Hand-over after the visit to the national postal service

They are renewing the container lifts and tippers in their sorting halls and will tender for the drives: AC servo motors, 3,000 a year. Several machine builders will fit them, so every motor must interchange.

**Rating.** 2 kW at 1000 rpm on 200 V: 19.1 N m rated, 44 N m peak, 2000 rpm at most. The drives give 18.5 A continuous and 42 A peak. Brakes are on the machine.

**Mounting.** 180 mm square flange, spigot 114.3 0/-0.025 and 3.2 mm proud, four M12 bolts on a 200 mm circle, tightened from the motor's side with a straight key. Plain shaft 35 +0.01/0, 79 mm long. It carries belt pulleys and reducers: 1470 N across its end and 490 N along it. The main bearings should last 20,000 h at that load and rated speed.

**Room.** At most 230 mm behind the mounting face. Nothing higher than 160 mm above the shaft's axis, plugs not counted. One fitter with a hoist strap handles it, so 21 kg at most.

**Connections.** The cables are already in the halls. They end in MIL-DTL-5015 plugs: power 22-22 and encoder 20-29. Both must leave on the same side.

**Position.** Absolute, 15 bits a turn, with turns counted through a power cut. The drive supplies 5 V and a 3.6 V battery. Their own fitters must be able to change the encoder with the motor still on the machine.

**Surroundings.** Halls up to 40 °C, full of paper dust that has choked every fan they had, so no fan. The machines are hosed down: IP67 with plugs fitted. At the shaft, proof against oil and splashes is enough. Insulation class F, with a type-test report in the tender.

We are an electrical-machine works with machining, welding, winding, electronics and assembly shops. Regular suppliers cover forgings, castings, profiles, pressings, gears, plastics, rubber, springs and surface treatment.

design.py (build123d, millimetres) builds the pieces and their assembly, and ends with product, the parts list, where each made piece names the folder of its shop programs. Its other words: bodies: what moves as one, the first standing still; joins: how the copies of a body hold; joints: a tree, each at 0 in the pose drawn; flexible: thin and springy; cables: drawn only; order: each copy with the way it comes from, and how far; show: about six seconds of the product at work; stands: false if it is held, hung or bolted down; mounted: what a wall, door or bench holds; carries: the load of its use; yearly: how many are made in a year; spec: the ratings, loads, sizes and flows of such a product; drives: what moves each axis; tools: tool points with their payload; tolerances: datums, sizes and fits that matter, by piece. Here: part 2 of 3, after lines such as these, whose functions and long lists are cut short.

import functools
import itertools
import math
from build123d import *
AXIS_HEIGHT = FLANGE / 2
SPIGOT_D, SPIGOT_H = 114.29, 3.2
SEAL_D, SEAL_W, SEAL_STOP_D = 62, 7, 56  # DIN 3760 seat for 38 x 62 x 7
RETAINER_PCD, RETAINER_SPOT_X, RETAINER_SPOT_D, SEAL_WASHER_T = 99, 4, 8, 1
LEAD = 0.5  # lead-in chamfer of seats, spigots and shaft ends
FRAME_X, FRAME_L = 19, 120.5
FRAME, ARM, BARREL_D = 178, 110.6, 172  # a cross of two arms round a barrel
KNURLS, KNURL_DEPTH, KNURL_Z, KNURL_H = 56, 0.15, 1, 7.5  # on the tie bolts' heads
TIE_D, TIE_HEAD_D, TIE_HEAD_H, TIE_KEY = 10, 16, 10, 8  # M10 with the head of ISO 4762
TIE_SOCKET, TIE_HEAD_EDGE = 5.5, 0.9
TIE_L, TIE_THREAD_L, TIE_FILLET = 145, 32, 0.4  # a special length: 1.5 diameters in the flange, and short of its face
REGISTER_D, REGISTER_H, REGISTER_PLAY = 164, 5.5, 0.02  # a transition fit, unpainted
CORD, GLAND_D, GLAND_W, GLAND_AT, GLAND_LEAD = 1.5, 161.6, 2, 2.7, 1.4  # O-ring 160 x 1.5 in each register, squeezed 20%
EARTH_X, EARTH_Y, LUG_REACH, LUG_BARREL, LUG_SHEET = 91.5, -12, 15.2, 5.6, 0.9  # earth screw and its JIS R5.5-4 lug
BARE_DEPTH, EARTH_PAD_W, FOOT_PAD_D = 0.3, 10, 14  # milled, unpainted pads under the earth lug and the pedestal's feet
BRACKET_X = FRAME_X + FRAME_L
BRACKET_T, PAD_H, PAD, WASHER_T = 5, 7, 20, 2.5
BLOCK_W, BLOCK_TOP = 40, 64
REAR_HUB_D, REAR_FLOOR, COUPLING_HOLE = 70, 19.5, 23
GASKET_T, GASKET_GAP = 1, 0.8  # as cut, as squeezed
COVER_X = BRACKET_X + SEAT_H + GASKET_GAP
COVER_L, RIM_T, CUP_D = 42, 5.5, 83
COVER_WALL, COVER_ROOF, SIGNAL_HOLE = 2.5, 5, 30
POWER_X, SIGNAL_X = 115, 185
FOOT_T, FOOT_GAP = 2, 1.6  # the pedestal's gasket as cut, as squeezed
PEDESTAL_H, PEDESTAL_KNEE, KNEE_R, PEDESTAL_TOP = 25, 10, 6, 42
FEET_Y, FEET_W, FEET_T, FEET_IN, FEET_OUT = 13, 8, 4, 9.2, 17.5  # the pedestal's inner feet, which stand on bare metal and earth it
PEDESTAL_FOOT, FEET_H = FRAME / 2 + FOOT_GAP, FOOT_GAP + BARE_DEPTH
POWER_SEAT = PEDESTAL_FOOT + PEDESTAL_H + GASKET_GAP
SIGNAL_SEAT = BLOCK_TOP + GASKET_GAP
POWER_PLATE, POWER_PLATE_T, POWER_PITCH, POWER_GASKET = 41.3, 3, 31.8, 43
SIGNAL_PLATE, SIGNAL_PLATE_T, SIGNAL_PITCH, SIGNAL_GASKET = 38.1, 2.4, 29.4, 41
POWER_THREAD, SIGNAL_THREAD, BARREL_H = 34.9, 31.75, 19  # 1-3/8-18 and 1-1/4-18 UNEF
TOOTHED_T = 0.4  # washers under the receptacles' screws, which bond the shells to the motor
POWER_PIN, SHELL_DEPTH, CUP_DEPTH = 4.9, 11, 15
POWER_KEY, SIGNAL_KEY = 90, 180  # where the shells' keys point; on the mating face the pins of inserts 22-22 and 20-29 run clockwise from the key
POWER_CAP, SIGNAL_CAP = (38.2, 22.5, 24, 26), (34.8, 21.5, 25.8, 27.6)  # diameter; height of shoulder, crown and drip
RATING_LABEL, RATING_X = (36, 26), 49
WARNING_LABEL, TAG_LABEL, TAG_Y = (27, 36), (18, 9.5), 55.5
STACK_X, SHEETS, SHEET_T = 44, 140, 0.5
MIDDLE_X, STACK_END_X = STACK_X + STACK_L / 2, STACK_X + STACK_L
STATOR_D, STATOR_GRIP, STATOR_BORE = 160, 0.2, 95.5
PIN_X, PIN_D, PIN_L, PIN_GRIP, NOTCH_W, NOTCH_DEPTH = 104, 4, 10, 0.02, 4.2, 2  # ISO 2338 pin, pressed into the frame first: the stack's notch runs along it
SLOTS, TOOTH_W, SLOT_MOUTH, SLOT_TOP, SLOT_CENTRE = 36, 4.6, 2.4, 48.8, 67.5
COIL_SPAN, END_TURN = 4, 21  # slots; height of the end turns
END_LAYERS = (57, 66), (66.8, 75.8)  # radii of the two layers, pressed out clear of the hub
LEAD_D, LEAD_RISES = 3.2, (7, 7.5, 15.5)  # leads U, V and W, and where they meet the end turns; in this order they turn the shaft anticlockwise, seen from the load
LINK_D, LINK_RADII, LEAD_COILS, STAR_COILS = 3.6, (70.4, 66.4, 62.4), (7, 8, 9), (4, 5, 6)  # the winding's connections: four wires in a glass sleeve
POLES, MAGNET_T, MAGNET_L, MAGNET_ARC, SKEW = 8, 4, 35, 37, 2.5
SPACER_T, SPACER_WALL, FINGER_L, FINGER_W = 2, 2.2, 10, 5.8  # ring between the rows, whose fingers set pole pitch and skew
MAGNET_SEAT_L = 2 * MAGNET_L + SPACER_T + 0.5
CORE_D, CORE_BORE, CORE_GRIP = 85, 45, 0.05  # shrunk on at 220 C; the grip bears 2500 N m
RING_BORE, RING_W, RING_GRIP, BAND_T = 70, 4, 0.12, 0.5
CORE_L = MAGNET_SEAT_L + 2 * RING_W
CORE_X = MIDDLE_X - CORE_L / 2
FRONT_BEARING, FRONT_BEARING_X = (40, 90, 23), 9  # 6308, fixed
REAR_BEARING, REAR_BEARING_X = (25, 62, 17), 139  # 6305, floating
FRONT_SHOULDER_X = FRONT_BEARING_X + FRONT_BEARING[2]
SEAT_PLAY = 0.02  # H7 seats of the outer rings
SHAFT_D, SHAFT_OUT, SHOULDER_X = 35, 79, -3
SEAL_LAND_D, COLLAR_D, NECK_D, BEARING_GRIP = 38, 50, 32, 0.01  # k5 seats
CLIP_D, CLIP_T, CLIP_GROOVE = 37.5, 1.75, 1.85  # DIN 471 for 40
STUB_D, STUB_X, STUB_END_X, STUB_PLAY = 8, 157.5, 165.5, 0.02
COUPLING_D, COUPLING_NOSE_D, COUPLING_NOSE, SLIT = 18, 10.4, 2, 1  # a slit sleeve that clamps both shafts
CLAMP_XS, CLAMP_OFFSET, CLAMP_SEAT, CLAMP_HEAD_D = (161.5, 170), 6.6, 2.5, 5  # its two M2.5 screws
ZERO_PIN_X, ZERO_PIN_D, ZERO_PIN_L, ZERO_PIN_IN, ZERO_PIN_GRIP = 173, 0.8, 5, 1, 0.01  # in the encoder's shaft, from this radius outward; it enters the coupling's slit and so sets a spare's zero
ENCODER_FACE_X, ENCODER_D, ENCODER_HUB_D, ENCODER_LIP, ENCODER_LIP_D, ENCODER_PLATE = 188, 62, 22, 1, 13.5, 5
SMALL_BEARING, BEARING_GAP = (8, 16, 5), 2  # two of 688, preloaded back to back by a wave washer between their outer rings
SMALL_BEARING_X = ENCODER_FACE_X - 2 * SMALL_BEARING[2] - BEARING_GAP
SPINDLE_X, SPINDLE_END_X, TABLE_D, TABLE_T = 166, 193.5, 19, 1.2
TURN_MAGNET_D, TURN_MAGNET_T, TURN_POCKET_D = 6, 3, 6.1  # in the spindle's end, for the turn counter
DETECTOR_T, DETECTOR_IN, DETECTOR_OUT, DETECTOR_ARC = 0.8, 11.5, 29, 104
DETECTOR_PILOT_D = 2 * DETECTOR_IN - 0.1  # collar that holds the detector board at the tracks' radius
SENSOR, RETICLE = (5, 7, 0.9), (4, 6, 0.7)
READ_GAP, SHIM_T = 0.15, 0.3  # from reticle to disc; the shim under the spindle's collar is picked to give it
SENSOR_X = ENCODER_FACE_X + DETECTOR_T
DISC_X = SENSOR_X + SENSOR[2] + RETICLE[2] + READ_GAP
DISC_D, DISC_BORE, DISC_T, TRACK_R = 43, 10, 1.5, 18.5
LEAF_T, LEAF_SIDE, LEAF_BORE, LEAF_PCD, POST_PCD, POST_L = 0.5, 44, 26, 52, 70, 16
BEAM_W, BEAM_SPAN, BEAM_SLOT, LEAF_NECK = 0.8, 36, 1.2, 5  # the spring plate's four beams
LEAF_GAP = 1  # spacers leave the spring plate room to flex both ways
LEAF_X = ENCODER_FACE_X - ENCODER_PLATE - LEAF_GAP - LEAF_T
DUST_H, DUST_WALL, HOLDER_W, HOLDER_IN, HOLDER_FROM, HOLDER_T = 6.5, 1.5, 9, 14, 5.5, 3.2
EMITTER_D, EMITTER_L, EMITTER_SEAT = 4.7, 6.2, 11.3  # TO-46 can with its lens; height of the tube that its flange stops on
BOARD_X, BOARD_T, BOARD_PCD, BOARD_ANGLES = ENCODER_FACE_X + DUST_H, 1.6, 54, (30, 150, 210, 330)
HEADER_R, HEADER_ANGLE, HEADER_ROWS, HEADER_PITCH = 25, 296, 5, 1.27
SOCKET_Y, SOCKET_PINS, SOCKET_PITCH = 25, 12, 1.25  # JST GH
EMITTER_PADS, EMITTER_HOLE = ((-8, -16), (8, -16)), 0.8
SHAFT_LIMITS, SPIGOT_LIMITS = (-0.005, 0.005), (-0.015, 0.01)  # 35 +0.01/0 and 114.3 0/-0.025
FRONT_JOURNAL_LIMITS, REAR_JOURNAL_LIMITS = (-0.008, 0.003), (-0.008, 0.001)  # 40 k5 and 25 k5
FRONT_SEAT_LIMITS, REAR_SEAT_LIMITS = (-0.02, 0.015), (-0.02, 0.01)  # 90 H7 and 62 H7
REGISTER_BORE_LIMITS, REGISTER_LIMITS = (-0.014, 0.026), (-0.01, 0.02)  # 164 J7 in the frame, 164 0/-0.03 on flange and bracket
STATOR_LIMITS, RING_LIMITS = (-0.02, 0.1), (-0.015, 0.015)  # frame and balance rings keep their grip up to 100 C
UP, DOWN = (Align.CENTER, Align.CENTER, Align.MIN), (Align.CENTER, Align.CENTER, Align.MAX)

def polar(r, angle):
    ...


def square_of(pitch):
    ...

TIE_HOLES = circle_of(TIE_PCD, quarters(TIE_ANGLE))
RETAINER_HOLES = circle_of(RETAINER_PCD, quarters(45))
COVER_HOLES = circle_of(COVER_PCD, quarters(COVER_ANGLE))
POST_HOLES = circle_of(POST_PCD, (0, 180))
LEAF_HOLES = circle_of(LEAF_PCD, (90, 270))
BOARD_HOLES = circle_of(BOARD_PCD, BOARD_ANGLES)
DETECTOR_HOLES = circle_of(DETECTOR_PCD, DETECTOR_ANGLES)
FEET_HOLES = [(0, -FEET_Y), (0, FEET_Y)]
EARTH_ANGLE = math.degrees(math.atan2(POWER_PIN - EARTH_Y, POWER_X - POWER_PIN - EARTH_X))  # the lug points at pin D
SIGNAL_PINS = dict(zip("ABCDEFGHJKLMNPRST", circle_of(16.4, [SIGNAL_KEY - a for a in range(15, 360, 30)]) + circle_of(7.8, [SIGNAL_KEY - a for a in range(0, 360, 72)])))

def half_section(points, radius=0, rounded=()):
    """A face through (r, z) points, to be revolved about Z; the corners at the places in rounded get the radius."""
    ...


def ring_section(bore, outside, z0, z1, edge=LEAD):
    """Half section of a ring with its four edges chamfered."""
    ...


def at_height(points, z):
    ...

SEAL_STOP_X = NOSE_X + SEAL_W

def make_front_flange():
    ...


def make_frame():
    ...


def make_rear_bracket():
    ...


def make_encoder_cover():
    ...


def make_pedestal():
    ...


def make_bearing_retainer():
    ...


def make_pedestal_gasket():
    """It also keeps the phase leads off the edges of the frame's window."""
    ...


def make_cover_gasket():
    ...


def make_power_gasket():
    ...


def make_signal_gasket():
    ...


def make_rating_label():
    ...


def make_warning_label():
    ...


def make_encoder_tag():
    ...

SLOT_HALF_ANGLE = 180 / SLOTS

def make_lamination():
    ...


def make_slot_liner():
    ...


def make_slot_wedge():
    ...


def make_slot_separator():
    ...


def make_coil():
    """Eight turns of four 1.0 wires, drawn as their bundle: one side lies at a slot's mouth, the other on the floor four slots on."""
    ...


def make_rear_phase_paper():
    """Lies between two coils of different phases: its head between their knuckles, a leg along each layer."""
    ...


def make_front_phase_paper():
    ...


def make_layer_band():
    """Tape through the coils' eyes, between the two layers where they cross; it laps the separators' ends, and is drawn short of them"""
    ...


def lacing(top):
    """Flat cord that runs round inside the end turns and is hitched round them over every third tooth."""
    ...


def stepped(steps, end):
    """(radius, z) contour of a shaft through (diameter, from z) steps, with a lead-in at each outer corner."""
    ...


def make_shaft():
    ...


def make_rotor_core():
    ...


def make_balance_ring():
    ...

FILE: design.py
def make_magnet():
    r = CORE_D / 2 + 0.03  # on a film of glue
    with BuildPart() as tile:
        revolve(half_section([(r, 0), (CORE_D / 2 + MAGNET_T, 0), (CORE_D / 2 + MAGNET_T, MAGNET_L), (r, MAGNET_L)]), Axis.Z, MAGNET_ARC)
    return tile.part


SPACER_R = CORE_D / 2 + 0.1


def make_magnet_spacer():
    """Each tile is pushed against the ring between two fingers; the rear fingers stand on by the skew."""
    with BuildPart() as spacer:
        with BuildSketch() as ring:
            Circle(SPACER_R + SPACER_WALL)
            Circle(SPACER_R, mode=Mode.SUBTRACT)
        extrude(amount=SPACER_T / 2, both=True)
        for way, skew in ((-1, 0), (1, SKEW)):
            with BuildSketch(Plane.XY.offset(way * SPACER_T / 2)):
                with PolarLocations(SPACER_R, POLES, start_angle=(MAGNET_ARC + 360 / POLES) / 2 + skew):
                    Rectangle(3 * SPACER_WALL, FINGER_W)
                add(ring.sketch, mode=Mode.INTERSECT)
            extrude(amount=way * FINGER_L, taper=0.8)
    return spacer.part


def make_rotor_band():
    with BuildPart() as band:
        with BuildSketch():
            Circle(CORE_D / 2 + MAGNET_T + BAND_T)
            Circle(CORE_D / 2 + MAGNET_T + 0.02, mode=Mode.SUBTRACT)
        extrude(amount=(MAGNET_SEAT_L + RING_W) / 2, both=True)
    return band.part


# ---------------------------------------------------------------- encoder

COUPLING_L = SMALL_BEARING_X - STUB_X
CLAMP_ZS = [x - STUB_X for x in CLAMP_XS]
CROSS_SLIT_Z = sum(CLAMP_ZS) / 2


def make_coupling():
    bore, outside, nose, shoulder = STUB_D / 2, COUPLING_D / 2, COUPLING_NOSE_D / 2, COUPLING_L - COUPLING_NOSE
    with BuildPart() as coupling:
        revolve(half_section([(bore, 0.3), (bore + 0.3, 0), (outside - LEAD, 0), (outside, LEAD), (outside, shoulder - 0.3), (outside - 0.3, shoulder), (nose, shoulder), (nose, COUPLING_L),
                              (bore + 0.3, COUPLING_L), (bore, COUPLING_L - 0.3)]), Axis.Z)
        Box(COUPLING_D, SLIT, COUPLING_L, align=(Align.MIN, Align.CENTER, Align.MIN), mode=Mode.SUBTRACT)
        with Locations((0, 0, CROSS_SLIT_Z)):  # lets each half close by itself
            Box(COUPLING_D, 2 * COUPLING_D, SLIT, align=(Align.MIN, Align.CENTER, Align.CENTER), mode=Mode.SUBTRACT)
        for d, height in ((2.5, -outside), (2.7, 0), (CLAMP_HEAD_D, CLAMP_SEAT)):  # M2.5 below the slit
            with BuildSketch(Plane.XZ.offset(-height)):
                with Locations(*[(CLAMP_OFFSET, z) for z in CLAMP_ZS]):
                    Circle(d / 2)
            extrude(amount=-COUPLING_D, mode=Mode.SUBTRACT)
    return coupling.part


SPINDLE_STEPS = [(STUB_D - STUB_PLAY, 0), (COUPLING_NOSE_D, ENCODER_FACE_X + SHIM_T - SPINDLE_X), (TABLE_D, DISC_X - TABLE_T - SPINDLE_X), (DISC_BORE - 0.06, DISC_X - SPINDLE_X)]
SPINDLE_L = SPINDLE_END_X - SPINDLE_X


def spindle_contour():
    (journal, _), (collar, a), (table, b), (pilot, c) = SPINDLE_STEPS
    return [(journal / 2 - LEAD, 0), (journal / 2, LEAD), (journal / 2, a), (collar / 2, a), (collar / 2, b), (table / 2, b), (table / 2, c), (pilot / 2, c), (pilot / 2, SPINDLE_L - LEAD), (pilot / 2 - LEAD, SPINDLE_L)]


def make_encoder_shaft():
    with BuildPart() as spindle:
        revolve(half_section([(0, 0), *spindle_contour(), (0, SPINDLE_L)]), Axis.Z)
        with Locations((0, 0, SPINDLE_L)):
            Hole(TURN_POCKET_D / 2, TURN_MAGNET_T)
        with BuildSketch(Plane.YZ.offset(ZERO_PIN_IN)):
            with Locations((0, ZERO_PIN_X - SPINDLE_X)):
                Circle((ZERO_PIN_D - ZERO_PIN_GRIP) / 2)
        extrude(amount=STUB_D, mode=Mode.SUBTRACT)
    return spindle.part


HOUSING_L = ENCODER_FACE_X - SMALL_BEARING_X + ENCODER_LIP  # its rear face is z = 0
HOUSING_SEAT_R = (SMALL_BEARING[1] + SEAT_PLAY) / 2  # room for the retaining compound
HOUSING_BORE = [(HOUSING_SEAT_R + 0.3, DETECTOR_T), (HOUSING_SEAT_R, DETECTOR_T - 0.3), (HOUSING_SEAT_R, ENCODER_LIP - HOUSING_L), (ENCODER_LIP_D / 2, ENCODER_LIP - HOUSING_L), (ENCODER_LIP_D / 2, -HOUSING_L)]
HOUSING_STEPS = [(ENCODER_HUB_D, -HOUSING_L), (ENCODER_D, -ENCODER_PLATE)]
HOUSING_PILOT = [(DETECTOR_PILOT_D / 2 - 0.3, DETECTOR_T), (DETECTOR_PILOT_D / 2, DETECTOR_T - 0.3), (DETECTOR_PILOT_D / 2, 0)]


def make_encoder_housing():
    with BuildPart() as housing:
        revolve(half_section([*HOUSING_BORE, *stepped(HOUSING_STEPS, 0), *HOUSING_PILOT[::-1]]), Axis.Z)
        with Locations(*BOARD_HOLES, *LEAF_HOLES):  # M2.5
            Hole(1.25)
        with Locations(*DETECTOR_HOLES):  # M2
            Hole(1)
    return housing.part


def make_spring_plate():
    """Each ear and each tab hangs on the middle of a thin beam. Stiff against turning, it follows the shaft sideways and along the axis.
    The slots in its ears trim the encoder's zero."""
    edge = LEAF_SIDE / 2
    with BuildPart() as plate:
        with BuildSketch() as flat:
            Rectangle(LEAF_SIDE, LEAF_SIDE)
            Rectangle(2 * edge + 4, LEAF_NECK)
            with GridLocations(POST_PCD / 2 + edge + 4.5, 0, 2, 1):
                Rectangle(POST_PCD / 2 - edge + 1.5, 10)
            Rectangle(LEAF_NECK, LEAF_PCD)
            with Locations(*LEAF_HOLES):
                Circle(3)
            fillet(flat.vertices(), 0.6)
            with PolarLocations(edge - BEAM_W - BEAM_SLOT / 2, 4):
                SlotOverall(BEAM_SPAN, BEAM_SLOT, rotation=90, mode=Mode.SUBTRACT)
            Circle(LEAF_BORE / 2, mode=Mode.SUBTRACT)
            with Locations(*LEAF_HOLES):
                Circle(1.35, mode=Mode.SUBTRACT)
            with Locations(*POST_HOLES):
                SlotCenterToCenter(3, 2.7, rotation=90, mode=Mode.SUBTRACT)
        extrude(amount=LEAF_T)
    return plate.part


def make_dust_ring():
    """Closes the gap between housing and main board, and holds the emitter over the disc's track."""
    outside = ENCODER_D / 2
    with BuildPart() as ring:
        Cone(outside, outside - 0.12, DUST_H, align=UP)
        with BuildSketch() as room:
            Circle(outside - DUST_WALL)
            with Locations(*[Rot(0, 0, a) * Pos(BOARD_PCD / 2 + 5, 0) for a in BOARD_ANGLES]):  # screw bosses
                SlotCenterToCenter(10, 5.2, mode=Mode.SUBTRACT)
            fillet([v for v in room.vertices() if math.hypot(v.X, v.Y) > outside - DUST_WALL - 0.01 and abs(v.Y) > 1], 0.6)
        extrude(amount=DUST_H, taper=1, mode=Mode.SUBTRACT)
        with BuildSketch(Plane.XY.offset(HOLDER_FROM)):
            with Locations((0, -(HOLDER_IN + outside - 0.7) / 2)):
                RectangleRounded(HOLDER_W, outside - 0.7 - HOLDER_IN, 1)
        extrude(amount=HOLDER_T, taper=1)
        with Locations((0, -TRACK_R, HOLDER_FROM + HOLDER_T)):  # the emitter's tube: its bore and its end aim the beam
            Cone(EMITTER_D / 2 + 1.6, EMITTER_D / 2 + 1.5, EMITTER_SEAT - HOLDER_FROM - HOLDER_T, align=UP)
        with Locations((0, -TRACK_R)):
            Hole(EMITTER_D / 2 + 0.05)
        with Locations(*BOARD_HOLES):
            Hole(1.4)
    return ring.part


def make_code_disc():
    with BuildPart() as disc:
        with BuildSketch():
            Circle(DISC_D / 2)
            Circle(DISC_BORE / 2, mode=Mode.SUBTRACT)
        extrude(amount=DISC_T)
    return disc.part


HEADER_PLACE = Rot(0, 0, HEADER_ANGLE) * Pos(HEADER_R, 0)
HEADER_PINS = [(side * HEADER_PITCH / 2, HEADER_PITCH * ((HEADER_ROWS - 1) / 2 - k)) for k in range(HEADER_ROWS) for side in (-1, 1)]


def main_board_outline():
    with BuildSketch() as outline:
        Circle(ENCODER_D / 2)
        with Locations((0, -ENCODER_D / 2)):
            RectangleRounded(HOLDER_W + 0.6, ENCODER_D - 2 * HOLDER_IN + 0.6, 1, mode=Mode.SUBTRACT)
    return outline.sketch


def make_main_board():
    with BuildPart() as board:
        extrude(main_board_outline(), amount=BOARD_T)
        with Locations(*BOARD_HOLES):
            Hole(1.35)
        with Locations(*[HEADER_PLACE * Pos(p) for p in HEADER_PINS]):
            Hole(0.325)
        with Locations(*EMITTER_PADS):
            Hole(EMITTER_HOLE / 2)
    return board.part


def detector_board_outline():
    with BuildSketch() as outline:
        Polygon((0, 0), polar(100, 270 - DETECTOR_ARC / 2), polar(100, 270 + DETECTOR_ARC / 2), align=None)
        Circle(DETECTOR_OUT, mode=Mode.INTERSECT)
        Circle(DETECTOR_IN, mode=Mode.SUBTRACT)
        fillet(outline.vertices(), 1)
    return outline.sketch


def make_detector_board():
    with BuildPart() as board:
        extrude(detector_board_outline(), amount=DETECTOR_T)
        with Locations(*DETECTOR_HOLES):
            Hole(1.1)
    return board.part


# ---------------------------------------------------------------- standard parts

def bearing_rings(bore, outside, width, track=True):
    """A sealed deep-groove ball bearing: the inner ring, and the outer ring with its seals and the track of its balls."""
    a, b, corner = bore / 2, outside / 2, min(width / 20, 1)
    lip, land, pitch, ball = a + 0.32 * (b - a), b - 0.28 * (b - a), (a + b) / 2, 0.3 * (b - a)
    with BuildPart() as inner:
        revolve(half_section([(a + corner, 0), (lip, 0), (lip, width), (a + corner, width), (a, width - corner), (a, corner)]), Axis.Z)
        if track:
            with Locations((0, 0, width / 2)):
                Torus(pitch, ball + 0.03, mode=Mode.SUBTRACT)
    with BuildPart() as outer:
        revolve(half_section([(lip + 0.1, 0.3), (land, 0.3), (land, 0), (b - corner, 0), (b, corner), (b, width - corner), (b - corner, width), (land, width), (land, width - 0.3), (lip + 0.1, width - 0.3)]), Axis.Z)
        if track:
            with Locations((0, 0, width / 2)):
                Cylinder(land, width - 3, mode=Mode.SUBTRACT)
                Torus(pitch, ball)
    return inner.part, outer.part


def shank(d, length):
    return [(0, -length), (0.39 * d, -length), (d / 2, 0.12 * d - length), (d / 2, 0)]


def cap_screw(d, length, head, key):
    with BuildPart() as screw:
        revolve(half_section([*shank(d, length), (head / 2, 0), (head / 2, 0.9 * d), (head / 2 - 0.09 * d, d), (0, d)]), Axis.Z)
        with BuildSketch(Plane.XY.offset(d)):
            RegularPolygon(key / 2, 6, major_radius=False)
        extrude(amount=-0.55 * d, mode=Mode.SUBTRACT)
    return screw.part


def tie_outline():
    rim = TIE_HEAD_D / 2
    return [*shank(TIE_D, TIE_L), (rim, 0), (rim, TIE_HEAD_H - TIE_HEAD_EDGE), (rim - TIE_HEAD_EDGE, TIE_HEAD_H), (0, TIE_HEAD_H)]


def make_tie_bolt():
    """Cold-headed, class 8.8."""
    with BuildPart() as bolt:
        revolve(half_section(tie_outline(), TIE_FILLET, (3,)), Axis.Z)
        with BuildSketch(Plane.XY.offset(TIE_HEAD_H)):
            RegularPolygon(TIE_KEY / 2, 6, major_radius=False)
        extrude(amount=-TIE_SOCKET, mode=Mode.SUBTRACT)
        with BuildSketch(Plane.XY.offset(KNURL_Z)):
            with PolarLocations(TIE_HEAD_D / 2, KNURLS):
                RegularPolygon(KNURL_DEPTH, 4)
        extrude(amount=KNURL_H, mode=Mode.SUBTRACT)
    return bolt.part


def pan_screw(d, length, head, height):
    with BuildPart() as screw:
        revolve(half_section([*shank(d, length), (head / 2, 0), (head / 2, height), (0, height)], 0.55 * height, (5,)), Axis.Z)
        with BuildSketch(Plane.XY.offset(height)):
            Rectangle(d, 0.22 * d)
            Rectangle(0.22 * d, d)
        extrude(amount=-0.55 * height, mode=Mode.SUBTRACT)
    return screw.part


def washer(bore, outside, thickness, arc=360):
    """Plain, or split as a spring washer that is pressed flat."""
    with BuildPart() as ring:
        revolve(ring_section(bore, outside, 0, thickness, thickness / 10), Axis.Z, arc)
    return ring.part


def make_stator_pin():
    with BuildPart() as pin:
        revolve(half_section([(0, 0), (PIN_D / 2 - 0.4, 0), (PIN_D / 2, 0.4), (PIN_D / 2, PIN_L - 0.4), (PIN_D / 2 - 0.4, PIN_L), (0, PIN_L)]), Axis.Z)
    return pin.part


def make_o_ring():
    with BuildPart() as ring:
        Torus((GLAND_D + REGISTER_D) / 4, CORD / 2)
    return ring.part


def make_circlip():
    with BuildPart() as clip:
        with BuildSketch():
            with Locations((0, -1)):
                Circle(CLIP_D / 2 + 3.4)
            with GridLocations(7.4, 0, 2, 1):
                with Locations((0, CLIP_D / 2 + 2.6)):
                    Circle(3)
                    Circle(1.25, mode=Mode.SUBTRACT)
            Circle(CLIP_D / 2, mode=Mode.SUBTRACT)
            Rectangle(2, CLIP_D, align=(Align.CENTER, Align.MIN), mode=Mode.SUBTRACT)
        extrude(amount=CLIP_T)
    return clip.part


WAVE_GAP = BRACKET_X + REAR_FLOOR - REAR_BEARING_X - REAR_BEARING[2]


def wave_washer(bore, outside, thickness, waves, gap, into):
    """With a split; its crests are drawn a little into the two faces that it presses apart."""
    height = gap + 2 * into - thickness
    rims = [Edge.make_spline([Vector(*polar(d / 2, a), height / 2 * (1 + math.sin(math.radians(waves * a))) - into) for a in [3, *range(9, 360, 9), 357]]) for d in (bore, outside)]
    with BuildPart() as spring:
        add(Solid.extrude(Face.make_surface_from_curves(*rims), (0, 0, thickness)))
    return spring.part


def make_shaft_seal():
    """Its back is at z = 0; the open side, with the sealing lip, faces the load."""
    a, b = SEAL_LAND_D / 2, SEAL_D / 2 + 0.04
    with BuildPart() as seal:
        revolve(half_section([(a + 0.6, 0), (b - LEAD, 0), (b, LEAD), (b, SEAL_W), (b - 2.2, SEAL_W), (b - 2.2, 2), (a + 2.6, 2), (a + 2.6, 6), (a + 0.8, 6), (a - 0.25, 4.8), (a + 0.6, 2.5)]), Axis.Z)
    return seal.part


def receptacle(plate, thickness, pitch, thread, shell, pins, pin_d, key):
    """Box receptacle with its insulating insert, pins and solder cups as one solid; z = 0 is the flange's underside."""
    top = thickness + BARREL_H
    with BuildPart() as part:
        with BuildSketch():
            RectangleRounded(plate, plate, 4)
            with Locations(*square_of(pitch)):
                Circle(1.6, mode=Mode.SUBTRACT)
        extrude(amount=thickness)
        revolve(half_section([(0, -SHELL_DEPTH), (shell / 2 - LEAD, -SHELL_DEPTH), (shell / 2, LEAD - SHELL_DEPTH), (shell / 2, thickness), (thread / 2, thickness), (thread / 2, top - 1), (thread / 2 - 1, top),
                              (thread / 2 - 2.4, top), (thread / 2 - 2.4, thickness + 3), (0, thickness + 3)]), Axis.Z)
        with Locations(Rot(0, 0, key) * Pos(thread / 2 - 2.6, 0, thickness)):  # the shell's key
            Box(2, 2.2, BARREL_H - 2, align=UP)
        with at_height(pins, -CUP_DEPTH):
            Cylinder(pin_d / 2, CUP_DEPTH + top - 4, align=UP)
    return part.part


def make_power_receptacle():
    return receptacle(POWER_PLATE, POWER_PLATE_T, POWER_PITCH, POWER_THREAD, 32, square_of(2 * POWER_PIN), 3.6, POWER_KEY)


def make_signal_receptacle():
    return receptacle(SIGNAL_PLATE, SIGNAL_PLATE_T, SIGNAL_PITCH, SIGNAL_THREAD, SIGNAL_HOLE - 0.6, SIGNAL_PINS.values(), 1.6, SIGNAL_KEY)


def shipping_cap(thread, outside, shoulder, crown, tip):
    """Soft and dip-moulded, with the drip on its crown; it is stretched over the thread."""
    r, bore = outside / 2, thread / 2 - 0.4
    with BuildPart() as cap:
        with BuildSketch(Plane.XZ) as section:
            Polygon((0, BARREL_H + 1), (bore - 2, BARREL_H + 0.8), (bore, BARREL_H - 1), (bore, 0.3), (r - 0.5, 0.3), (r, 1.5), (r, shoulder), (3.5, crown), (0.7, tip), (0, tip), align=None)
            for corner, radius in (((r, shoulder), 4.5), ((3.5, crown), 5), ((0.7, tip), 1.2)):
                fillet(section.vertices().sort_by_distance(corner)[0], radius)
        revolve(axis=Axis.Z)
    return cap.part


def make_earth_lug():
    with BuildPart() as lug:
        with BuildSketch():
            Circle(4.75)
            Rectangle(9, 5, align=(Align.MIN, Align.CENTER))
            Circle(2.15, mode=Mode.SUBTRACT)
        extrude(amount=LUG_SHEET)
        with Locations((LUG_REACH - 3.4, 0, LUG_BARREL / 2 + 0.1)):
            Cylinder(LUG_BARREL / 2, 6.8, rotation=(0, 90, 0))
    return lug.part


def make_post():
    with BuildPart() as post:
        with BuildSketch():
            RegularPolygon(2.5, 6, major_radius=False, rotation=30)
        extrude(amount=POST_L)
        Cylinder(1.25, 5, align=DOWN)
        with Locations((0, 0, POST_L)):
            Hole(1.25, 7)
    return post.part


def make_emitter():
    """z = 0 is the face of the can's flange."""
    r = EMITTER_D / 2
    with BuildPart() as led:
        revolve(half_section([(0, -0.3), (2.7, -0.3), (2.7, 0), (r, 0), (r, EMITTER_L), (0, EMITTER_L)], r - 0.1, (4,)), Axis.Z)
        with GridLocations(2.54, 0, 2, 1):
            Cylinder(0.225, 2.8, align=DOWN)
    return led.part


def block(size):
    with BuildPart() as part:
        Box(*size, align=UP)
    return part.part


def make_zero_pin():
    with BuildPart() as pin:
        Cylinder(ZERO_PIN_D / 2, ZERO_PIN_L, align=UP)
    return pin.part


def make_turn_magnet():
    with BuildPart() as magnet:
        Cylinder(TURN_MAGNET_D / 2, TURN_MAGNET_T, align=UP)
    return magnet.part


def make_pin_header():
    with BuildPart() as header:
        with Locations((0, 0, 0.4)):
            Box(3.4, HEADER_ROWS * HEADER_PITCH, 2, align=UP)
        with Locations(*HEADER_PINS):
            Box(0.4, 0.4, DUST_H - DETECTOR_T + BOARD_T + 1, align=UP)
        with Locations(*[(x + math.copysign(1, x), y) for x, y in HEADER_PINS]):
            Box(2.2, 0.4, 0.4, align=UP)
    return header.part


PLUG_W = (SOCKET_PINS + 1) * SOCKET_PITCH


def make_harness_socket():
    with BuildPart() as socket:
        Box(PLUG_W + 2, 4.1, 4.25, align=UP)
        with Locations((0, 0.6, 0.7)):
            Box(PLUG_W, 3, 2.4, align=UP, mode=Mode.SUBTRACT)
            Box(6, 3, 3, align=UP, mode=Mode.SUBTRACT)  # keyway
    return socket.part


def make_harness_plug():
    with BuildPart() as plug:
        with Locations((0, 1.95, 0.7)):
            Box(PLUG_W + 0.06, 5.7, 2.4, align=UP)
            Box(6, 5.7, 3, align=UP)
    return plug.part


def on_axis(x, angle=0):
    """Places a piece on the motor's axis, x behind the mounting face."""
    return Location((x, 0, AXIS_HEIGHT)) * Location(Plane.YZ) * Rot(0, 0, angle)


def on_top(x, height, y=0):
    return Location((x, y, AXIS_HEIGHT + height))


FLIP = Rot(180, 0, 0)
SLOT_ANGLES = [2 * SLOT_HALF_ANGLE * k for k in range(SLOTS)]
EMITTER_X = ENCODER_FACE_X + EMITTER_SEAT
BELTS = [k * POLES * 180 // SLOTS // 60 % 3 for k in range(SLOTS)]  # each coil's phase
PAPER_ANGLES = [a + SLOT_HALF_ANGLE for k, a in enumerate(SLOT_ANGLES) if BELTS[k] != BELTS[(k + 1) % SLOTS]]
EARTH_SEAT, EARTH_WASHER_T = FRAME / 2 - BARE_DEPTH, 1.2

if __name__ == "__main__":
    lamination, liner, wedge, coil, magnet = make_lamination(), make_slot_liner(), make_slot_wedge(), make_coil(), make_magnet()
    separator, front_paper, rear_paper, layer_band = make_slot_separator(), make_front_phase_paper(), make_rear_phase_paper(), make_layer_band()
    balance_ring, post, o_ring, toothed_washer = make_balance_ring(), make_post(), make_o_ring(), washer(3.2, 6, TOOTHED_T)
    spring_washer, sealing_washer, spacer = washer(10.2, 16, WASHER_T, 354), washer(4.1, 7, SEAL_WASHER_T), washer(2.7, 6, LEAF_GAP)
    front_inner, front_outer = bearing_rings(*FRONT_BEARING)
    rear_inner, rear_outer = bearing_rings(*REAR_BEARING)
    small_inner, small_outer = bearing_rings(*SMALL_BEARING, track=False)
    tie_bolt, retainer_screw, clamp_screw = make_tie_bolt(), cap_screw(4, 35, 7, 3), cap_screw(2.5, 6, 4.5, 2)
    cover_screw, earth_screw = cap_screw(4, 12, 7, 3), cap_screw(4, 8, 7, 3)
    receptacle_screw, board_screw = pan_screw(3, 8, 5.6, 2.4), pan_screw(2.5, 12, 5, 2.1)
    plate_screw, detector_screw = pan_screw(2.5, 5, 5, 2.1), pan_screw(2, 5, 4, 1.6)
    small_bearings = [on_axis(SMALL_BEARING_X + k * (SMALL_BEARING[2] + BEARING_GAP)) for k in range(2)]
    squeeze = (GASKET_T - GASKET_GAP) / 2
    assembly = Compound(children=[
        on_axis(0) * make_front_flange(),  # Front flange-1
        on_axis(FRAME_X) * make_frame(),  # Frame-1
        on_axis(BRACKET_X) * make_rear_bracket(),  # Rear bracket-1
        *[on_axis(x) * o_ring for x in (FRAME_X + GLAND_AT, BRACKET_X - GLAND_AT)],  # O-ring
        *[on_axis(BRACKET_X + PAD_H) * Pos(p) * spring_washer for p in TIE_HOLES],  # Spring washer
        *[on_axis(BRACKET_X + PAD_H + WASHER_T) * Pos(p) * tie_bolt for p in TIE_HOLES],  # Tie bolt
        *[on_axis(STACK_X + k * SHEET_T) * lamination for k in range(SHEETS)],  # Lamination
        on_top(PIN_X, STATOR_D / 2 - NOTCH_DEPTH + 0.1) * make_stator_pin(),  # Stator pin-1
        *[on_axis(MIDDLE_X, a) * liner for a in SLOT_ANGLES],  # Slot liner
        *[on_axis(MIDDLE_X, a) * coil for a in SLOT_ANGLES],  # Coil
        *[on_axis(MIDDLE_X, a) * wedge for a in SLOT_ANGLES],  # Slot wedge
        *[on_axis(MIDDLE_X, a) * separator for a in SLOT_ANGLES],  # Slot separator
        *[on_axis(STACK_X, a) * FLIP * front_paper for a in PAPER_ANGLES],  # Front phase paper
        *[on_axis(STACK_END_X, a) * rear_paper for a in PAPER_ANGLES],  # Rear phase paper
        *[place * layer_band for place in (on_axis(STACK_X) * FLIP, on_axis(STACK_END_X))],  # Layer band
        on_axis(STACK_X) * FLIP * lacing(END_TURN),  # Front lacing-1
        on_axis(STACK_END_X) * lacing(END_TURN + LINK_D),  # Rear lacing-1
        on_axis(0) * make_shaft(),  # Shaft-1

        on_axis(CORE_X) * make_rotor_core(),  # Rotor core-1
        *[on_axis(x) * balance_ring for x in (CORE_X, CORE_X + CORE_L - RING_W)],  # Balance ring
        on_axis(MIDDLE_X) * make_magnet_spacer(),  # Magnet spacer-1
        *[on_axis(MIDDLE_X + x, 360 * k / POLES + skew) * magnet for x, skew in ((-SPACER_T / 2 - MAGNET_L, 0), (SPACER_T / 2, SKEW)) for k in range(POLES)],  # Magnet
        on_axis(MIDDLE_X) * make_rotor_band(),  # Rotor band-1
        on_axis(FRONT_BEARING_X) * front_inner,  # Front bearing inner ring-1
        on_axis(FRONT_BEARING_X) * front_outer,  # Front bearing outer ring-1
        on_axis(FRONT_BEARING_X - CLIP_T) * make_circlip(),  # Circlip-1
        on_axis(FRONT_SHOULDER_X) * make_bearing_retainer(),  # Bearing retainer-1
        *[on_axis(RETAINER_SPOT_X - SEAL_WASHER_T) * Pos(p) * sealing_washer for p in RETAINER_HOLES],  # Sealing washer
        *[on_axis(RETAINER_SPOT_X - SEAL_WASHER_T) * Pos(p) * FLIP * retainer_screw for p in RETAINER_HOLES],  # Retainer screw
        on_axis(SEAL_STOP_X) * FLIP * make_shaft_seal(),  # Shaft seal-1
        on_axis(REAR_BEARING_X) * rear_inner,  # Rear bearing inner ring-1
        on_axis(REAR_BEARING_X) * rear_outer,  # Rear bearing outer ring-1
        on_axis(REAR_BEARING_X + REAR_BEARING[2]) * wave_washer(53.4, 61.2, 0.6, 4, WAVE_GAP, 0.2),  # Wave spring-1
        on_top(EARTH_X, EARTH_SEAT, EARTH_Y) * Rot(0, 0, EARTH_ANGLE) * make_earth_lug(),  # Earth lug-1
        on_top(EARTH_X, EARTH_SEAT + LUG_SHEET, EARTH_Y) * washer(4.1, 7, EARTH_WASHER_T, 350),  # Earth washer-1
        on_top(EARTH_X, EARTH_SEAT + LUG_SHEET + EARTH_WASHER_T, EARTH_Y) * earth_screw,  # Earth screw-1
        on_top(POWER_X, FRAME / 2 - (FOOT_T - FOOT_GAP) / 2) * make_pedestal_gasket(),  # Pedestal gasket-1
        on_top(POWER_X, PEDESTAL_FOOT) * make_pedestal(),  # Pedestal-1
        *[on_top(POWER_X, PEDESTAL_FOOT + FEET_T) * Pos(p) * cover_screw for p in FEET_HOLES],  # Pedestal screw
        on_top(POWER_X, PEDESTAL_FOOT + PEDESTAL_H - squeeze) * make_power_gasket(),  # Power gasket-1
        on_top(POWER_X, POWER_SEAT) * make_power_receptacle(),  # Power receptacle-1
        *[on_top(POWER_X, POWER_SEAT + POWER_PLATE_T) * Pos(p) * toothed_washer for p in square_of(POWER_PITCH)],  # Toothed washer
        *[on_top(POWER_X, POWER_SEAT + POWER_PLATE_T + TOOTHED_T) * Pos(p) * receptacle_screw for p in square_of(POWER_PITCH)],  # Receptacle screw
        on_top(POWER_X, POWER_SEAT + POWER_PLATE_T) * shipping_cap(POWER_THREAD, *POWER_CAP),  # Power cap-1
        on_axis(STUB_X) * make_coupling(),  # Coupling-1
        *[on_top(x, CLAMP_SEAT, CLAMP_OFFSET) * clamp_screw for x in CLAMP_XS],  # Clamp screw
        *[on_axis(LEAF_X - POST_L) * Pos(p) * post for p in POST_HOLES],  # Encoder post
        on_axis(ENCODER_FACE_X) * make_encoder_housing(),  # Encoder housing-1
        *[place * small_inner for place in small_bearings],  # Encoder bearing inner ring
        *[place * small_outer for place in small_bearings],  # Encoder bearing outer ring
        on_axis(SMALL_BEARING_X + SMALL_BEARING[2]) * washer(8.05, 10, BEARING_GAP),  # Bearing spacer-1
        on_axis(SMALL_BEARING_X + SMALL_BEARING[2]) * wave_washer(13.8, 15.7, 0.25, 3, BEARING_GAP, 0.1),  # Preload washer-1
        on_axis(ENCODER_FACE_X) * washer(8.05, 10, SHIM_T),  # Gap shim-1
        on_axis(SPINDLE_X) * make_encoder_shaft(),  # Encoder shaft-1
        on_axis(ZERO_PIN_X) * Pos(ZERO_PIN_IN, 0) * Rot(0, 90, 0) * make_zero_pin(),  # Zero pin-1
        on_axis(SPINDLE_END_X - TURN_MAGNET_T) * make_turn_magnet(),  # Turn magnet-1
        on_axis(DISC_X) * make_code_disc(),  # Code disc-1
        on_axis(LEAF_X) * make_spring_plate(),  # Spring plate-1
        *[on_axis(LEAF_X + LEAF_T) * Pos(p) * spacer for p in LEAF_HOLES],  # Plate spacer
        *[on_axis(LEAF_X) * Pos(p) * FLIP * plate_screw for p in LEAF_HOLES],  # Plate screw
        *[on_axis(LEAF_X + LEAF_T) * Pos(p) * plate_screw for p in POST_HOLES],  # Plate screw
        on_axis(ENCODER_FACE_X) * make_detector_board(),  # Detector board-1
        on_axis(SENSOR_X) * Pos(0, -TRACK_R) * block(SENSOR),  # Opto sensor-1
        on_axis(SENSOR_X + SENSOR[2]) * Pos(0, -TRACK_R) * block(RETICLE),  # Reticle-1
        *[on_axis(SENSOR_X) * Pos(p) * detector_screw for p in DETECTOR_HOLES],  # Detector screw
        on_axis(SENSOR_X) * HEADER_PLACE * make_pin_header(),  # Pin header-1
        on_axis(ENCODER_FACE_X) * make_dust_ring(),  # Dust ring-1
        on_axis(EMITTER_X) * Pos(0, -TRACK_R) * FLIP * make_emitter(),  # Emitter-1
        on_axis(BOARD_X) * make_main_board(),  # Main board-1
        *[on_axis(BOARD_X + BOARD_T) * Pos(p) * board_screw for p in BOARD_HOLES],  # Board screw
        on_axis(BOARD_X + BOARD_T) * Pos(0, SOCKET_Y) * make_harness_socket(),  # Harness socket-1
        on_axis(BOARD_X + BOARD_T) * Pos(0, SOCKET_Y) * make_harness_plug(),  # Harness plug-1
        on_axis(COVER_X - GASKET_GAP - squeeze) * make_cover_gasket(),  # Cover gasket-1
        on_axis(COVER_X) * make_encoder_cover(),  # Encoder cover-1
        *[on_axis(COVER_X + RIM_T) * Pos(p) * cover_screw for p in COVER_HOLES],  # Cover screw
        on_top(SIGNAL_X, BLOCK_TOP - squeeze) * make_signal_gasket(),  # Signal gasket-1
        on_top(SIGNAL_X, SIGNAL_SEAT) * make_signal_receptacle(),  # Signal receptacle-1
        *[on_top(SIGNAL_X, SIGNAL_SEAT + SIGNAL_PLATE_T) * Pos(p) * toothed_washer for p in square_of(SIGNAL_PITCH)],  # Toothed washer
        *[on_top(SIGNAL_X, SIGNAL_SEAT + SIGNAL_PLATE_T + TOOTHED_T) * Pos(p) * receptacle_screw for p in square_of(SIGNAL_PITCH)],  # Receptacle screw
        on_top(SIGNAL_X, SIGNAL_SEAT + SIGNAL_PLATE_T) * shipping_cap(SIGNAL_THREAD, *SIGNAL_CAP),  # Signal cap-1
        on_top(RATING_X, FRAME / 2) * make_rating_label(),  # Rating label-1
        on_axis(COVER_X + COVER_L) * make_warning_label(),  # Warning label-1
        on_axis(COVER_X + COVER_L) * Pos(0, TAG_Y) * make_encoder_tag(),  # Encoder tag-1
    ])


def copies(name, count, first=1):
    return [f"{name}-{k}" for k in range(first, first + count)]


def made(folder, material, finish):
    return {"folder": folder, "material": material, "finish": finish}


def bought(name, material, finish, grams, **more):
    return {"bought": name, "material": material, "finish": finish, "grams": grams, **more}


def put(names, way=None, travel=0, **more):
    return {"put": [names] if isinstance(names, str) else names, **({"from": way, "travel": travel} if way else {}), **more}


def fits(*seats):
    """Round seats on a piece's axis, each as diameter, z and limits."""
    return {"features": [{"at": [d / 2, 0, z], "size": list(limits)} for d, z, limits in seats]}


def spot(x, y, height):
    return [x, y, AXIS_HEIGHT + height]


def wire(d, finish, *through):
    return {"d": d, "finish": finish, "through": [["stator", place, way] for place, way in through]}


def link(r, first, last):
    """A sleeved connection from one coil's rear knuckle round to another's."""
    angles = 360 * first / SLOTS + 1, 360 * last / SLOTS - 1
    return wire(LINK_D, "#efe9d6 rubber", *[(spot(STACK_END_X + END_TURN + LINK_D / 2, *polar(r, a)), [0, *polar(1, a + 90)]) for a in angles])


def harness_wire(way, pin):
    """From the plug forward and back to a pin's cup: the loop lets the cover be drawn off far enough to reach the plug."""
    y, bend, low = SOCKET_PITCH * (way - (SOCKET_PINS - 1) / 2), 3.5, PLUG_TOP + 5.5
    turn_x = COVER_X + 3.5
    return wire(0.8, HARNESS[pin] + " rubber", (spot(PLUG_X, y, PLUG_TOP), ABOVE), (spot(PLUG_X - 5.5, y, low), FRONT), (spot(turn_x + bend, y, low), FRONT), (spot(turn_x, y, low + bend), ABOVE),
                (spot(turn_x + bend, y, low + 2 * bend), REAR), (spot(SIGNAL_X + SIGNAL_PINS[pin][0], SIGNAL_PINS[pin][1], SIGNAL_CUP), ABOVE))


def phase_coils(first):
    """The twelve coils in series that lie in the same 60 degree belt as the first."""
    return [k for k in range(first, first + SLOTS) if BELTS[k % SLOTS] == BELTS[first]]


def winding_steps():
    """Coil by coil, each with the separator over its lower side. The upper sides of the first four stay lifted until the last four are in;
    the separators under them are listed first"""
    steps = [put([SEPARATORS[k - COIL_SPAN // 2] for k in range(COIL_SPAN)], REAR, 75)]
    for k, coil in enumerate(COILS):
        steps += [put(coil, in_place="wound")] + ([put(SEPARATORS[k + COIL_SPAN // 2], REAR, 95)] if k < SLOTS - COIL_SPAN else [])
    return steps


FRONT, REAR, ABOVE, BELOW = [-1, 0, 0], [1, 0, 0], [0, 0, 1], [0, 0, -1]
PAINT = "#242426 paint"
LAMINATIONS, LINERS, COILS, WEDGES = copies("Lamination", SHEETS), copies("Slot liner", SLOTS), copies("Coil", SLOTS), copies("Slot wedge", SLOTS)
SEPARATORS, MAGNETS, RINGS = copies("Slot separator", SLOTS), copies("Magnet", 2 * POLES), copies("Balance ring", 2)
PAPERS, LAYER_BANDS, LACINGS = copies("Front phase paper", len(PAPER_ANGLES)) + copies("Rear phase paper", len(PAPER_ANGLES)), copies("Layer band", 2), ["Front lacing-1", "Rear lacing-1"]
POWER_CUP, SIGNAL_CUP, END_TURN_TOP = POWER_SEAT - CUP_DEPTH, SIGNAL_SEAT - CUP_DEPTH, END_LAYERS[1][1]
REGISTER_LANDS = (GLAND_AT - GLAND_W / 2) / 2, (GLAND_AT + GLAND_W / 2 + REGISTER_H) / 2  # on each side of the O-ring's groove
LEAD_XS = [STACK_END_X + rise for rise in LEAD_RISES]
LUG_END = [a + b for a, b in zip((EARTH_X, EARTH_Y), polar(LUG_REACH, EARTH_ANGLE))]
PLUG_X, PLUG_TOP = BOARD_X + BOARD_T + 1.9, SOCKET_Y + 4.8
HARNESS = {"A": "blue", "B": "white", "C": "yellow", "D": "white", "E": "green", "F": "white", "G": "black", "H": "red", "J": "green", "R": "grey", "S": "brown", "T": "orange"}
HARNESS_ORDER = "JHGSTRAFBECD"  # the plug's ways

product = {
    "name": "AC servo motor, 2 kW, 200 V, 180 mm flange, absolute encoder",
    "yearly": 3000,
    "pieces": {
        "Front flange": made("front_flange", "aluminium A356", PAINT),
        "Frame": made("frame", "aluminium 6063-T6", PAINT),
        "Rear bracket": made("rear_bracket", "aluminium A380", PAINT),
        "Encoder cover": made("encoder_cover", "aluminium A380", PAINT),
        "Pedestal": made("pedestal", "aluminium A380", PAINT),
        "Bearing retainer": made("bearing_retainer", "mild steel S235", "zinc steel"),
        "Tie bolt": made("tie_bolt", "bolt steel 23MnB4", "#5c5855 steel"),
        "Lamination": made("lamination", "electrical steel M400-50A", "steel"),
        "Slot liner": {**made("slot_liner", "PET", "#efe9d6 plastic"), "flexible": True},
        "Slot wedge": made("slot_wedge", "PET", "#efe9d6 plastic"),
        "Slot separator": made("slot_separator", "PET", "#efe9d6 plastic"),
        # Liners, wedges, separators and phase papers are class F polyester laminate
        "Front phase paper": {**made("front_phase_paper", "PET", "#efe9d6 plastic"), "flexible": True},
        "Rear phase paper": {**made("rear_phase_paper", "PET", "#efe9d6 plastic"), "flexible": True},
        "Shaft": made("shaft", "steel C45", "steel"),
        "Rotor core": made("rotor_core", "structural steel S355", "steel"),
        "Balance ring": made("balance_ring", "aluminium 6061-T6", "aluminium"),
        "Magnet spacer": made("magnet_spacer", "PBT-GF30", "black plastic"),
        "Coupling": made("coupling", "free-cutting steel 11SMnPb30", "blackened steel"),
        "Encoder shaft": made("encoder_shaft", "stainless steel 303", "stainless steel"),
        "Encoder housing": made("encoder_housing", "aluminium 6061-T6", "black anodised aluminium"),
        "Spring plate": made("spring_plate", "stainless spring steel 301", "stainless steel"),
        "Dust ring": made("dust_ring", "PBT-GF30", "black plastic"),
        "Main board": made("main_board", "FR4", "green"),
        "Detector board": made("detector_board", "FR4", "green"),
        "Pedestal gasket": made("pedestal_gasket", "rubber NBR", "black rubber"),
        "Cover gasket": made("cover_gasket", "rubber NBR", "black rubber"),
        "Power gasket": made("power_gasket", "rubber NBR", "black rubber"),
        "Signal gasket": made("signal_gasket", "rubber NBR", "black rubber"),
        "Rating label": made("rating_label", "PET", "white plastic"),
        "Warning label": made("warning_label", "PET", "white plastic"),
        "Encoder tag": made("encoder_tag", "PET", "white plastic"),
        # Only the wire is bought: the maker winds it into hanks and draws them in
        "Coil": bought("enamelled copper wire 1.0 mm, class F, 8.7 m", "copper", "copper", 61),
        "Layer band": bought("class F polyester laminate tape 0.25 x 16", "PET", "#efe9d6 plastic", 2, flexible=True),
        "Front lacing": bought("flat polyester lacing cord 2 x 0.3, 1.3 m", "fabric", "white plastic", 1),
        "Rear lacing": bought("flat polyester lacing cord 2 x 0.3, 1.4 m", "fabric", "white plastic", 1),
        "Magnet": bought("NdFeB arc magnet N40SH, R46.5 x R42.5 x 35, 37 degrees", "steel", "nickel", 30),
        "Rotor band": bought("resin glass banding tape 0.25 x 25, two layers", "PA6-GF30", "#c9b46a plastic", 20),
        "Circlip": bought("circlip DIN 471 40x1.75", "spring steel", "blackened steel", 6, flexible=True),
        "Wave spring": bought("wave spring washer 61x53x0.6 for bearing 6305, four waves, free height 4.2, 135 N at 3", "spring steel", "blackened steel", 3.3, flexible=True),
        "Preload washer": bought("wave spring washer 15.7x13.8x0.25 for bearing 688, three waves, free height 2.7, 15 N at 2", "spring steel", "blackened steel", 0.1, flexible=True),
        "Shaft seal": bought("radial shaft seal DIN 3760 AS 38x62x7 NBR", "rubber NBR", "black rubber", 22),  # greased between its lips
        "Stator pin": {"bought": "ISO2338 4x10"},
        "Zero pin": bought("parallel pin ISO 2338 0.8x5", "stainless steel 304", "stainless steel", 0.02),
        "O-ring": {"bought": "ORING 160x1.5"},
        "Front bearing inner ring": bought("deep-groove ball bearing 6308-2RS 40x90x23", "bearing steel 100Cr6", "steel", 190),
        "Front bearing outer ring": bought("deep-groove ball bearing 6308-2RS 40x90x23", "bearing steel 100Cr6", "steel", 445),
        "Rear bearing inner ring": bought("deep-groove ball bearing 6305-2RS 25x62x17", "bearing steel 100Cr6", "steel", 68),
        "Rear bearing outer ring": bought("deep-groove ball bearing 6305-2RS 25x62x17", "bearing steel 100Cr6", "steel", 164),
        "Encoder bearing inner ring": {"bought": "BEARING 688"},
        "Encoder bearing outer ring": {"bought": "BEARING 688"},
        "Spring washer": bought("spring lock washer DIN 7980 M10", "spring steel", "#5c5855 steel", 2.3),
        "Sealing washer": bought("bonded sealing washer M4, 4.1x7x1, steel and NBR", "mild steel S235", "zinc steel", 0.2),
        "Earth washer": bought("spring lock washer DIN 7980 M4", "spring steel", "zinc steel", 0.2),
        "Toothed washer": bought("toothed lock washer DIN 6797 J M3", "spring steel", "chrome", 0.06),
        "Bearing spacer": bought("ground spacer ring 8x10x2", "stainless steel 304", "stainless steel", 0.4),
        "Gap shim": bought("precision shim ring 8x10x0.3, from a set of 0.1 to 0.6 in steps of 0.02", "stainless steel 304", "stainless steel", 0.06),
        "Plate spacer": bought("spacer ring 2.7x6x1", "stainless steel 304", "stainless steel", 0.2),
        "Retainer screw": {"bought": "ISO4762 M4x35", "finish": "blackened steel"},
        "Cover screw": {"bought": "ISO4762 M4x12", "finish": "#5c5855 steel"},
        "Pedestal screw": {"bought": "ISO4762 M4x12"},
        "Earth screw": {"bought": "ISO4762 M4x8"},
        "Receptacle screw": {"bought": "ISO7045 M3x8", "finish": "chrome"},
        "Board screw": {"bought": "ISO7045 M2.5x12"},
        "Plate screw": {"bought": "ISO7045 M2.5x5"},
        "Detector screw": {"bought": "ISO7045 M2x5"},
        "Clamp screw": {"bought": "ISO4762 M2.5x6"},
        "Encoder post": bought("hexagon spacer M2.5 x 16, male and female", "brass C360", "brass", 3, threads=[
            {"male": True, "d": 2.5, "pitch": 0.45, "from": [0, 0, 0], "to": [0, 0, -5]}, {"male": False, "d": 2.5, "pitch": 0.45, "from": [0, 0, POST_L], "to": [0, 0, POST_L - 7]}]),
        "Earth lug": bought("ring terminal R5.5-4 for 3.5 mm2 and M4", "copper", "tin", 1.3),
        "Power receptacle": bought("box receptacle MS3102A22-22P, 4 pins, 46 A 500 V", "aluminium A380", "#2f312b paint", 55),
        "Signal receptacle": bought("box receptacle MS3102A20-29P, 17 pins, 13 A 500 V", "aluminium A380", "#4b5032 paint", 42),
        "Power cap": bought("soft shipping cap for 1-3/8 thread", "TPE", "#0c0c0e plastic", 11),
        "Signal cap": bought("soft shipping cap for 1-1/4 thread", "TPE", "#0c0c0e plastic", 10),
        "Code disc": bought("chrome-on-glass code disc 43x10x1.5, 1024 lines and code tracks", "glass", "clear", 5),
        "Reticle": bought("chrome-on-glass reticle 6x4x0.7, 1024 lines and code windows", "glass", "clear", 0.05),  # its chrome and the disc's face each other
        "Opto sensor": bought("opto-encoder IC iC-LNB, photodiode array under a glass window, optoQFN38 7x5, 5 V, 110 C", "PBT-GF30", "black plastic", 0.1),
        "Emitter": bought("collimated infrared LED 850 nm for encoders, TO-46 can with lens, beam within 3 degrees, 50 mA, 125 C", "glass", "clear", 0.4),
        "Turn magnet": bought("NdFeB disc magnet 6x3 N35SH, magnetised across its diameter", "steel", "nickel", 0.6),
        "Pin header": bought("board-stacking pin header 2x5, pitch 1.27, surface mount", "PBT-GF30", "black plastic", 0.3),
        "Harness socket": bought("JST GH socket SM12B-GHS-TB", "PA6", "#efe9d6 plastic", 0.5),
        "Harness plug": bought("JST GH plug GHR-12V-S", "PA6", "white plastic", 0.4),
    },
    "bodies": {
        "stator": ["Front flange-1"],
        "rotor": ["Shaft-1", "Rotor core-1", *RINGS, "Magnet spacer-1", *MAGNETS, "Rotor band-1", "Circlip-1", "Front bearing inner ring-1", "Rear bearing inner ring-1",
                  "Coupling-1", *copies("Clamp screw", 2), "Encoder shaft-1", "Zero pin-1", "Gap shim-1", "Bearing spacer-1", "Turn magnet-1", "Code disc-1", *copies("Encoder bearing inner ring", 2)],
    },
    "joins": [
        *[[a, b, "weld"] for a, b in itertools.pairwise(LAMINATIONS)],  # four TIG seams in the grooves of the stack's back
        *[[sheet, "Frame-1", "press"] for sheet in LAMINATIONS],  # shrink fit
        ["Stator pin-1", "Frame-1", "press"],
        # The impregnating varnish bonds each of these to all that it touches; one partner is named
        *[[piece, LAMINATIONS[SHEETS // 2], "glue"] for piece in LINERS],
        *[[coil, piece, "glue"] for k, coil in enumerate(COILS) for piece in (LINERS[(k + COIL_SPAN // 2) % SLOTS], WEDGES[k - COIL_SPAN // 2], SEPARATORS[k - COIL_SPAN // 2])],
        *[[paper, COILS[round(a - SLOT_HALF_ANGLE) * SLOTS // 360], "glue"] for paper, a in zip(PAPERS, 2 * PAPER_ANGLES)],
        *[[band, COILS[0], "glue"] for band in LAYER_BANDS], *[[cord, COILS[0], "tie"] for cord in LACINGS],
        ["Rotor core-1", "Shaft-1", "press"],  # shrink fit
        *[[ring, "Rotor core-1", "press"] for ring in RINGS],
        *[[piece, "Rotor core-1", "glue"] for piece in ["Magnet spacer-1", *MAGNETS]], *[["Rotor band-1", piece, "glue"] for piece in MAGNETS + RINGS],
        ["Front bearing inner ring-1", "Shaft-1", "press"], ["Rear bearing inner ring-1", "Shaft-1", "press"], ["Shaft seal-1", "Front flange-1", "press"],
        *[[ring, "Encoder housing-1", "glue"] for ring in copies("Encoder bearing outer ring", 2)], *[[ring, "Encoder shaft-1", "glue"] for ring in copies("Encoder bearing inner ring", 2)],
        ["Coupling-1", "Shaft-1", "clamp"], ["Coupling-1", "Encoder shaft-1", "clamp"], ["Zero pin-1", "Encoder shaft-1", "press"],
        ["Code disc-1", "Encoder shaft-1", "glue"], ["Turn magnet-1", "Encoder shaft-1", "glue"],  # the disc is centred on the turning shaft, its zero set to the pin
        ["Opto sensor-1", "Detector board-1", "solder"], ["Reticle-1", "Opto sensor-1", "glue"],
        ["Emitter-1", "Dust ring-1", "glue"],
        ["Pin header-1", "Detector board-1", "solder"], ["Pin header-1", "Main board-1", "solder"], ["Harness socket-1", "Main board-1", "solder"],
        ["Harness plug-1", "Harness socket-1", "press"],  # it also latches
        ["Power cap-1", "Power receptacle-1", "press"], ["Signal cap-1", "Signal receptacle-1", "press"],
        ["Rating label-1", "Frame-1", "glue"], ["Warning label-1", "Encoder cover-1", "glue"], ["Encoder tag-1", "Encoder cover-1", "glue"],
    ],
    "tolerances": {
        "Shaft": fits((SHAFT_D, -SHAFT_OUT / 2, SHAFT_LIMITS), (FRONT_BEARING[0], FRONT_BEARING_X + FRONT_BEARING[2] / 2, FRONT_JOURNAL_LIMITS),
                      (REAR_BEARING[0], REAR_BEARING_X + REAR_BEARING[2] / 2, REAR_JOURNAL_LIMITS)),
        "Front flange": fits((SPIGOT_D, -SPIGOT_H / 2, SPIGOT_LIMITS), (FRONT_BEARING[1], FRONT_BEARING_X + FRONT_BEARING[2] / 2, FRONT_SEAT_LIMITS),
                             *[(REGISTER_D - REGISTER_PLAY, FRAME_X + z, REGISTER_LIMITS) for z in REGISTER_LANDS]),
        "Frame": fits(*[(REGISTER_D, z, REGISTER_BORE_LIMITS) for z in (GLAND_AT, FRAME_L - GLAND_AT)]),
        "Rear bracket": fits((REAR_BEARING[1], REAR_FLOOR / 2, REAR_SEAT_LIMITS), *[(REGISTER_D - REGISTER_PLAY, -z, REGISTER_LIMITS) for z in REGISTER_LANDS]),
        "Lamination": fits((STATOR_D + STATOR_GRIP, SHEET_T / 2, STATOR_LIMITS)),
        "Rotor core": fits(*[(RING_BORE + RING_GRIP, z, RING_LIMITS) for z in (RING_W / 2, CORE_L - RING_W / 2)]),
        "Balance ring": fits((RING_BORE, RING_W / 2, RING_LIMITS)),
    },
    "joints": [{"name": "shaft", "type": "hinge", "on": "stator", "moves": "rotor", "at": spot(0, 0, 0), "axis": FRONT}],
    # 96 turns a phase and 1.66 mWb a pole, warm, give 1.22 N m/A: with losses, 19.1 N m at 16.3 A and 44 N m at 38 A; 2000 rpm at most.
    "drives": [{"joint": "shaft", "by": ["Coil-1", "Magnet-1"], "rated": 19.1, "peak": 44, "speed": 12000, "brake": False}],
    "tools": [{"on": "Shaft-1", "at": spot(-SHAFT_OUT, 0, 0), "payload_kg": 150}],
    # Power: three phases of 200 V from the drive, 18.5 A rated and 42 A peak, on pins A, B and C, by 3.5 mm2 leads to the star winding; pin D, as thick, to the earth lug on its bare pad.
    # The frame earths the pedestal through its feet, and the pedestal the receptacle's shell through four screws with toothed washers.
    # Encoder: 5 V, 0.2 A from the drive on pins H and G; 3.6 V battery on T and S, 10 uA for the turn counter alone; line pairs on A to F; reset on R; J to the frame through a board screw. All by the harness to the main board.
    # The detector board hangs on the pin header, the emitter on two wires. The motor has no brake; drive, fuses, overload trip, battery and stop circuit are in the cabinet.
    # The four power leads are sleeved and have 30 mm to spare, to be soldered with the receptacle lifted; they are drawn taut
    "cables": [
        wire(LEAD_D, "red rubber", (spot(POWER_X + POWER_PIN, POWER_PIN, POWER_CUP), BELOW), (spot(LEAD_XS[0], POWER_PIN, END_TURN_TOP), BELOW)),
        wire(LEAD_D, "white rubber", (spot(POWER_X + POWER_PIN, -POWER_PIN, POWER_CUP), BELOW), (spot(LEAD_XS[1], -POWER_PIN, END_TURN_TOP), BELOW)),
        wire(LEAD_D, "blue rubber", (spot(POWER_X - POWER_PIN, -POWER_PIN, POWER_CUP), BELOW), (spot(POWER_X + 1, -1, FRAME / 2 - 1), [0.6, 0.2, -0.77]), (spot(LEAD_XS[2], 0, END_TURN_TOP), [0.7, 0, -0.7])),
        wire(LEAD_D, "green rubber", (spot(POWER_X - POWER_PIN, POWER_PIN, POWER_CUP), BELOW), (spot(*LUG_END, EARTH_SEAT + LUG_BARREL / 2), [*polar(-1, EARTH_ANGLE), 0])),
        *[link(r, a, b) for r, first in zip(LINK_RADII, LEAD_COILS) for a, b in itertools.pairwise(phase_coils(first))],
        *[link(LINK_RADII[1], a, b) for a, b in itertools.pairwise(STAR_COILS)],
        *[harness_wire(way, pin) for way, pin in enumerate(HARNESS_ORDER)],
        *[wire(0.7, finish, (spot(EMITTER_X + 2.5, math.copysign(1.5, y), -TRACK_R), [0, math.copysign(1, y), 0]), (spot(BOARD_X + BOARD_T, y, z), FRONT))
          for (y, z), finish in zip(EMITTER_PADS, ("black rubber", "red rubber"))],
    ],
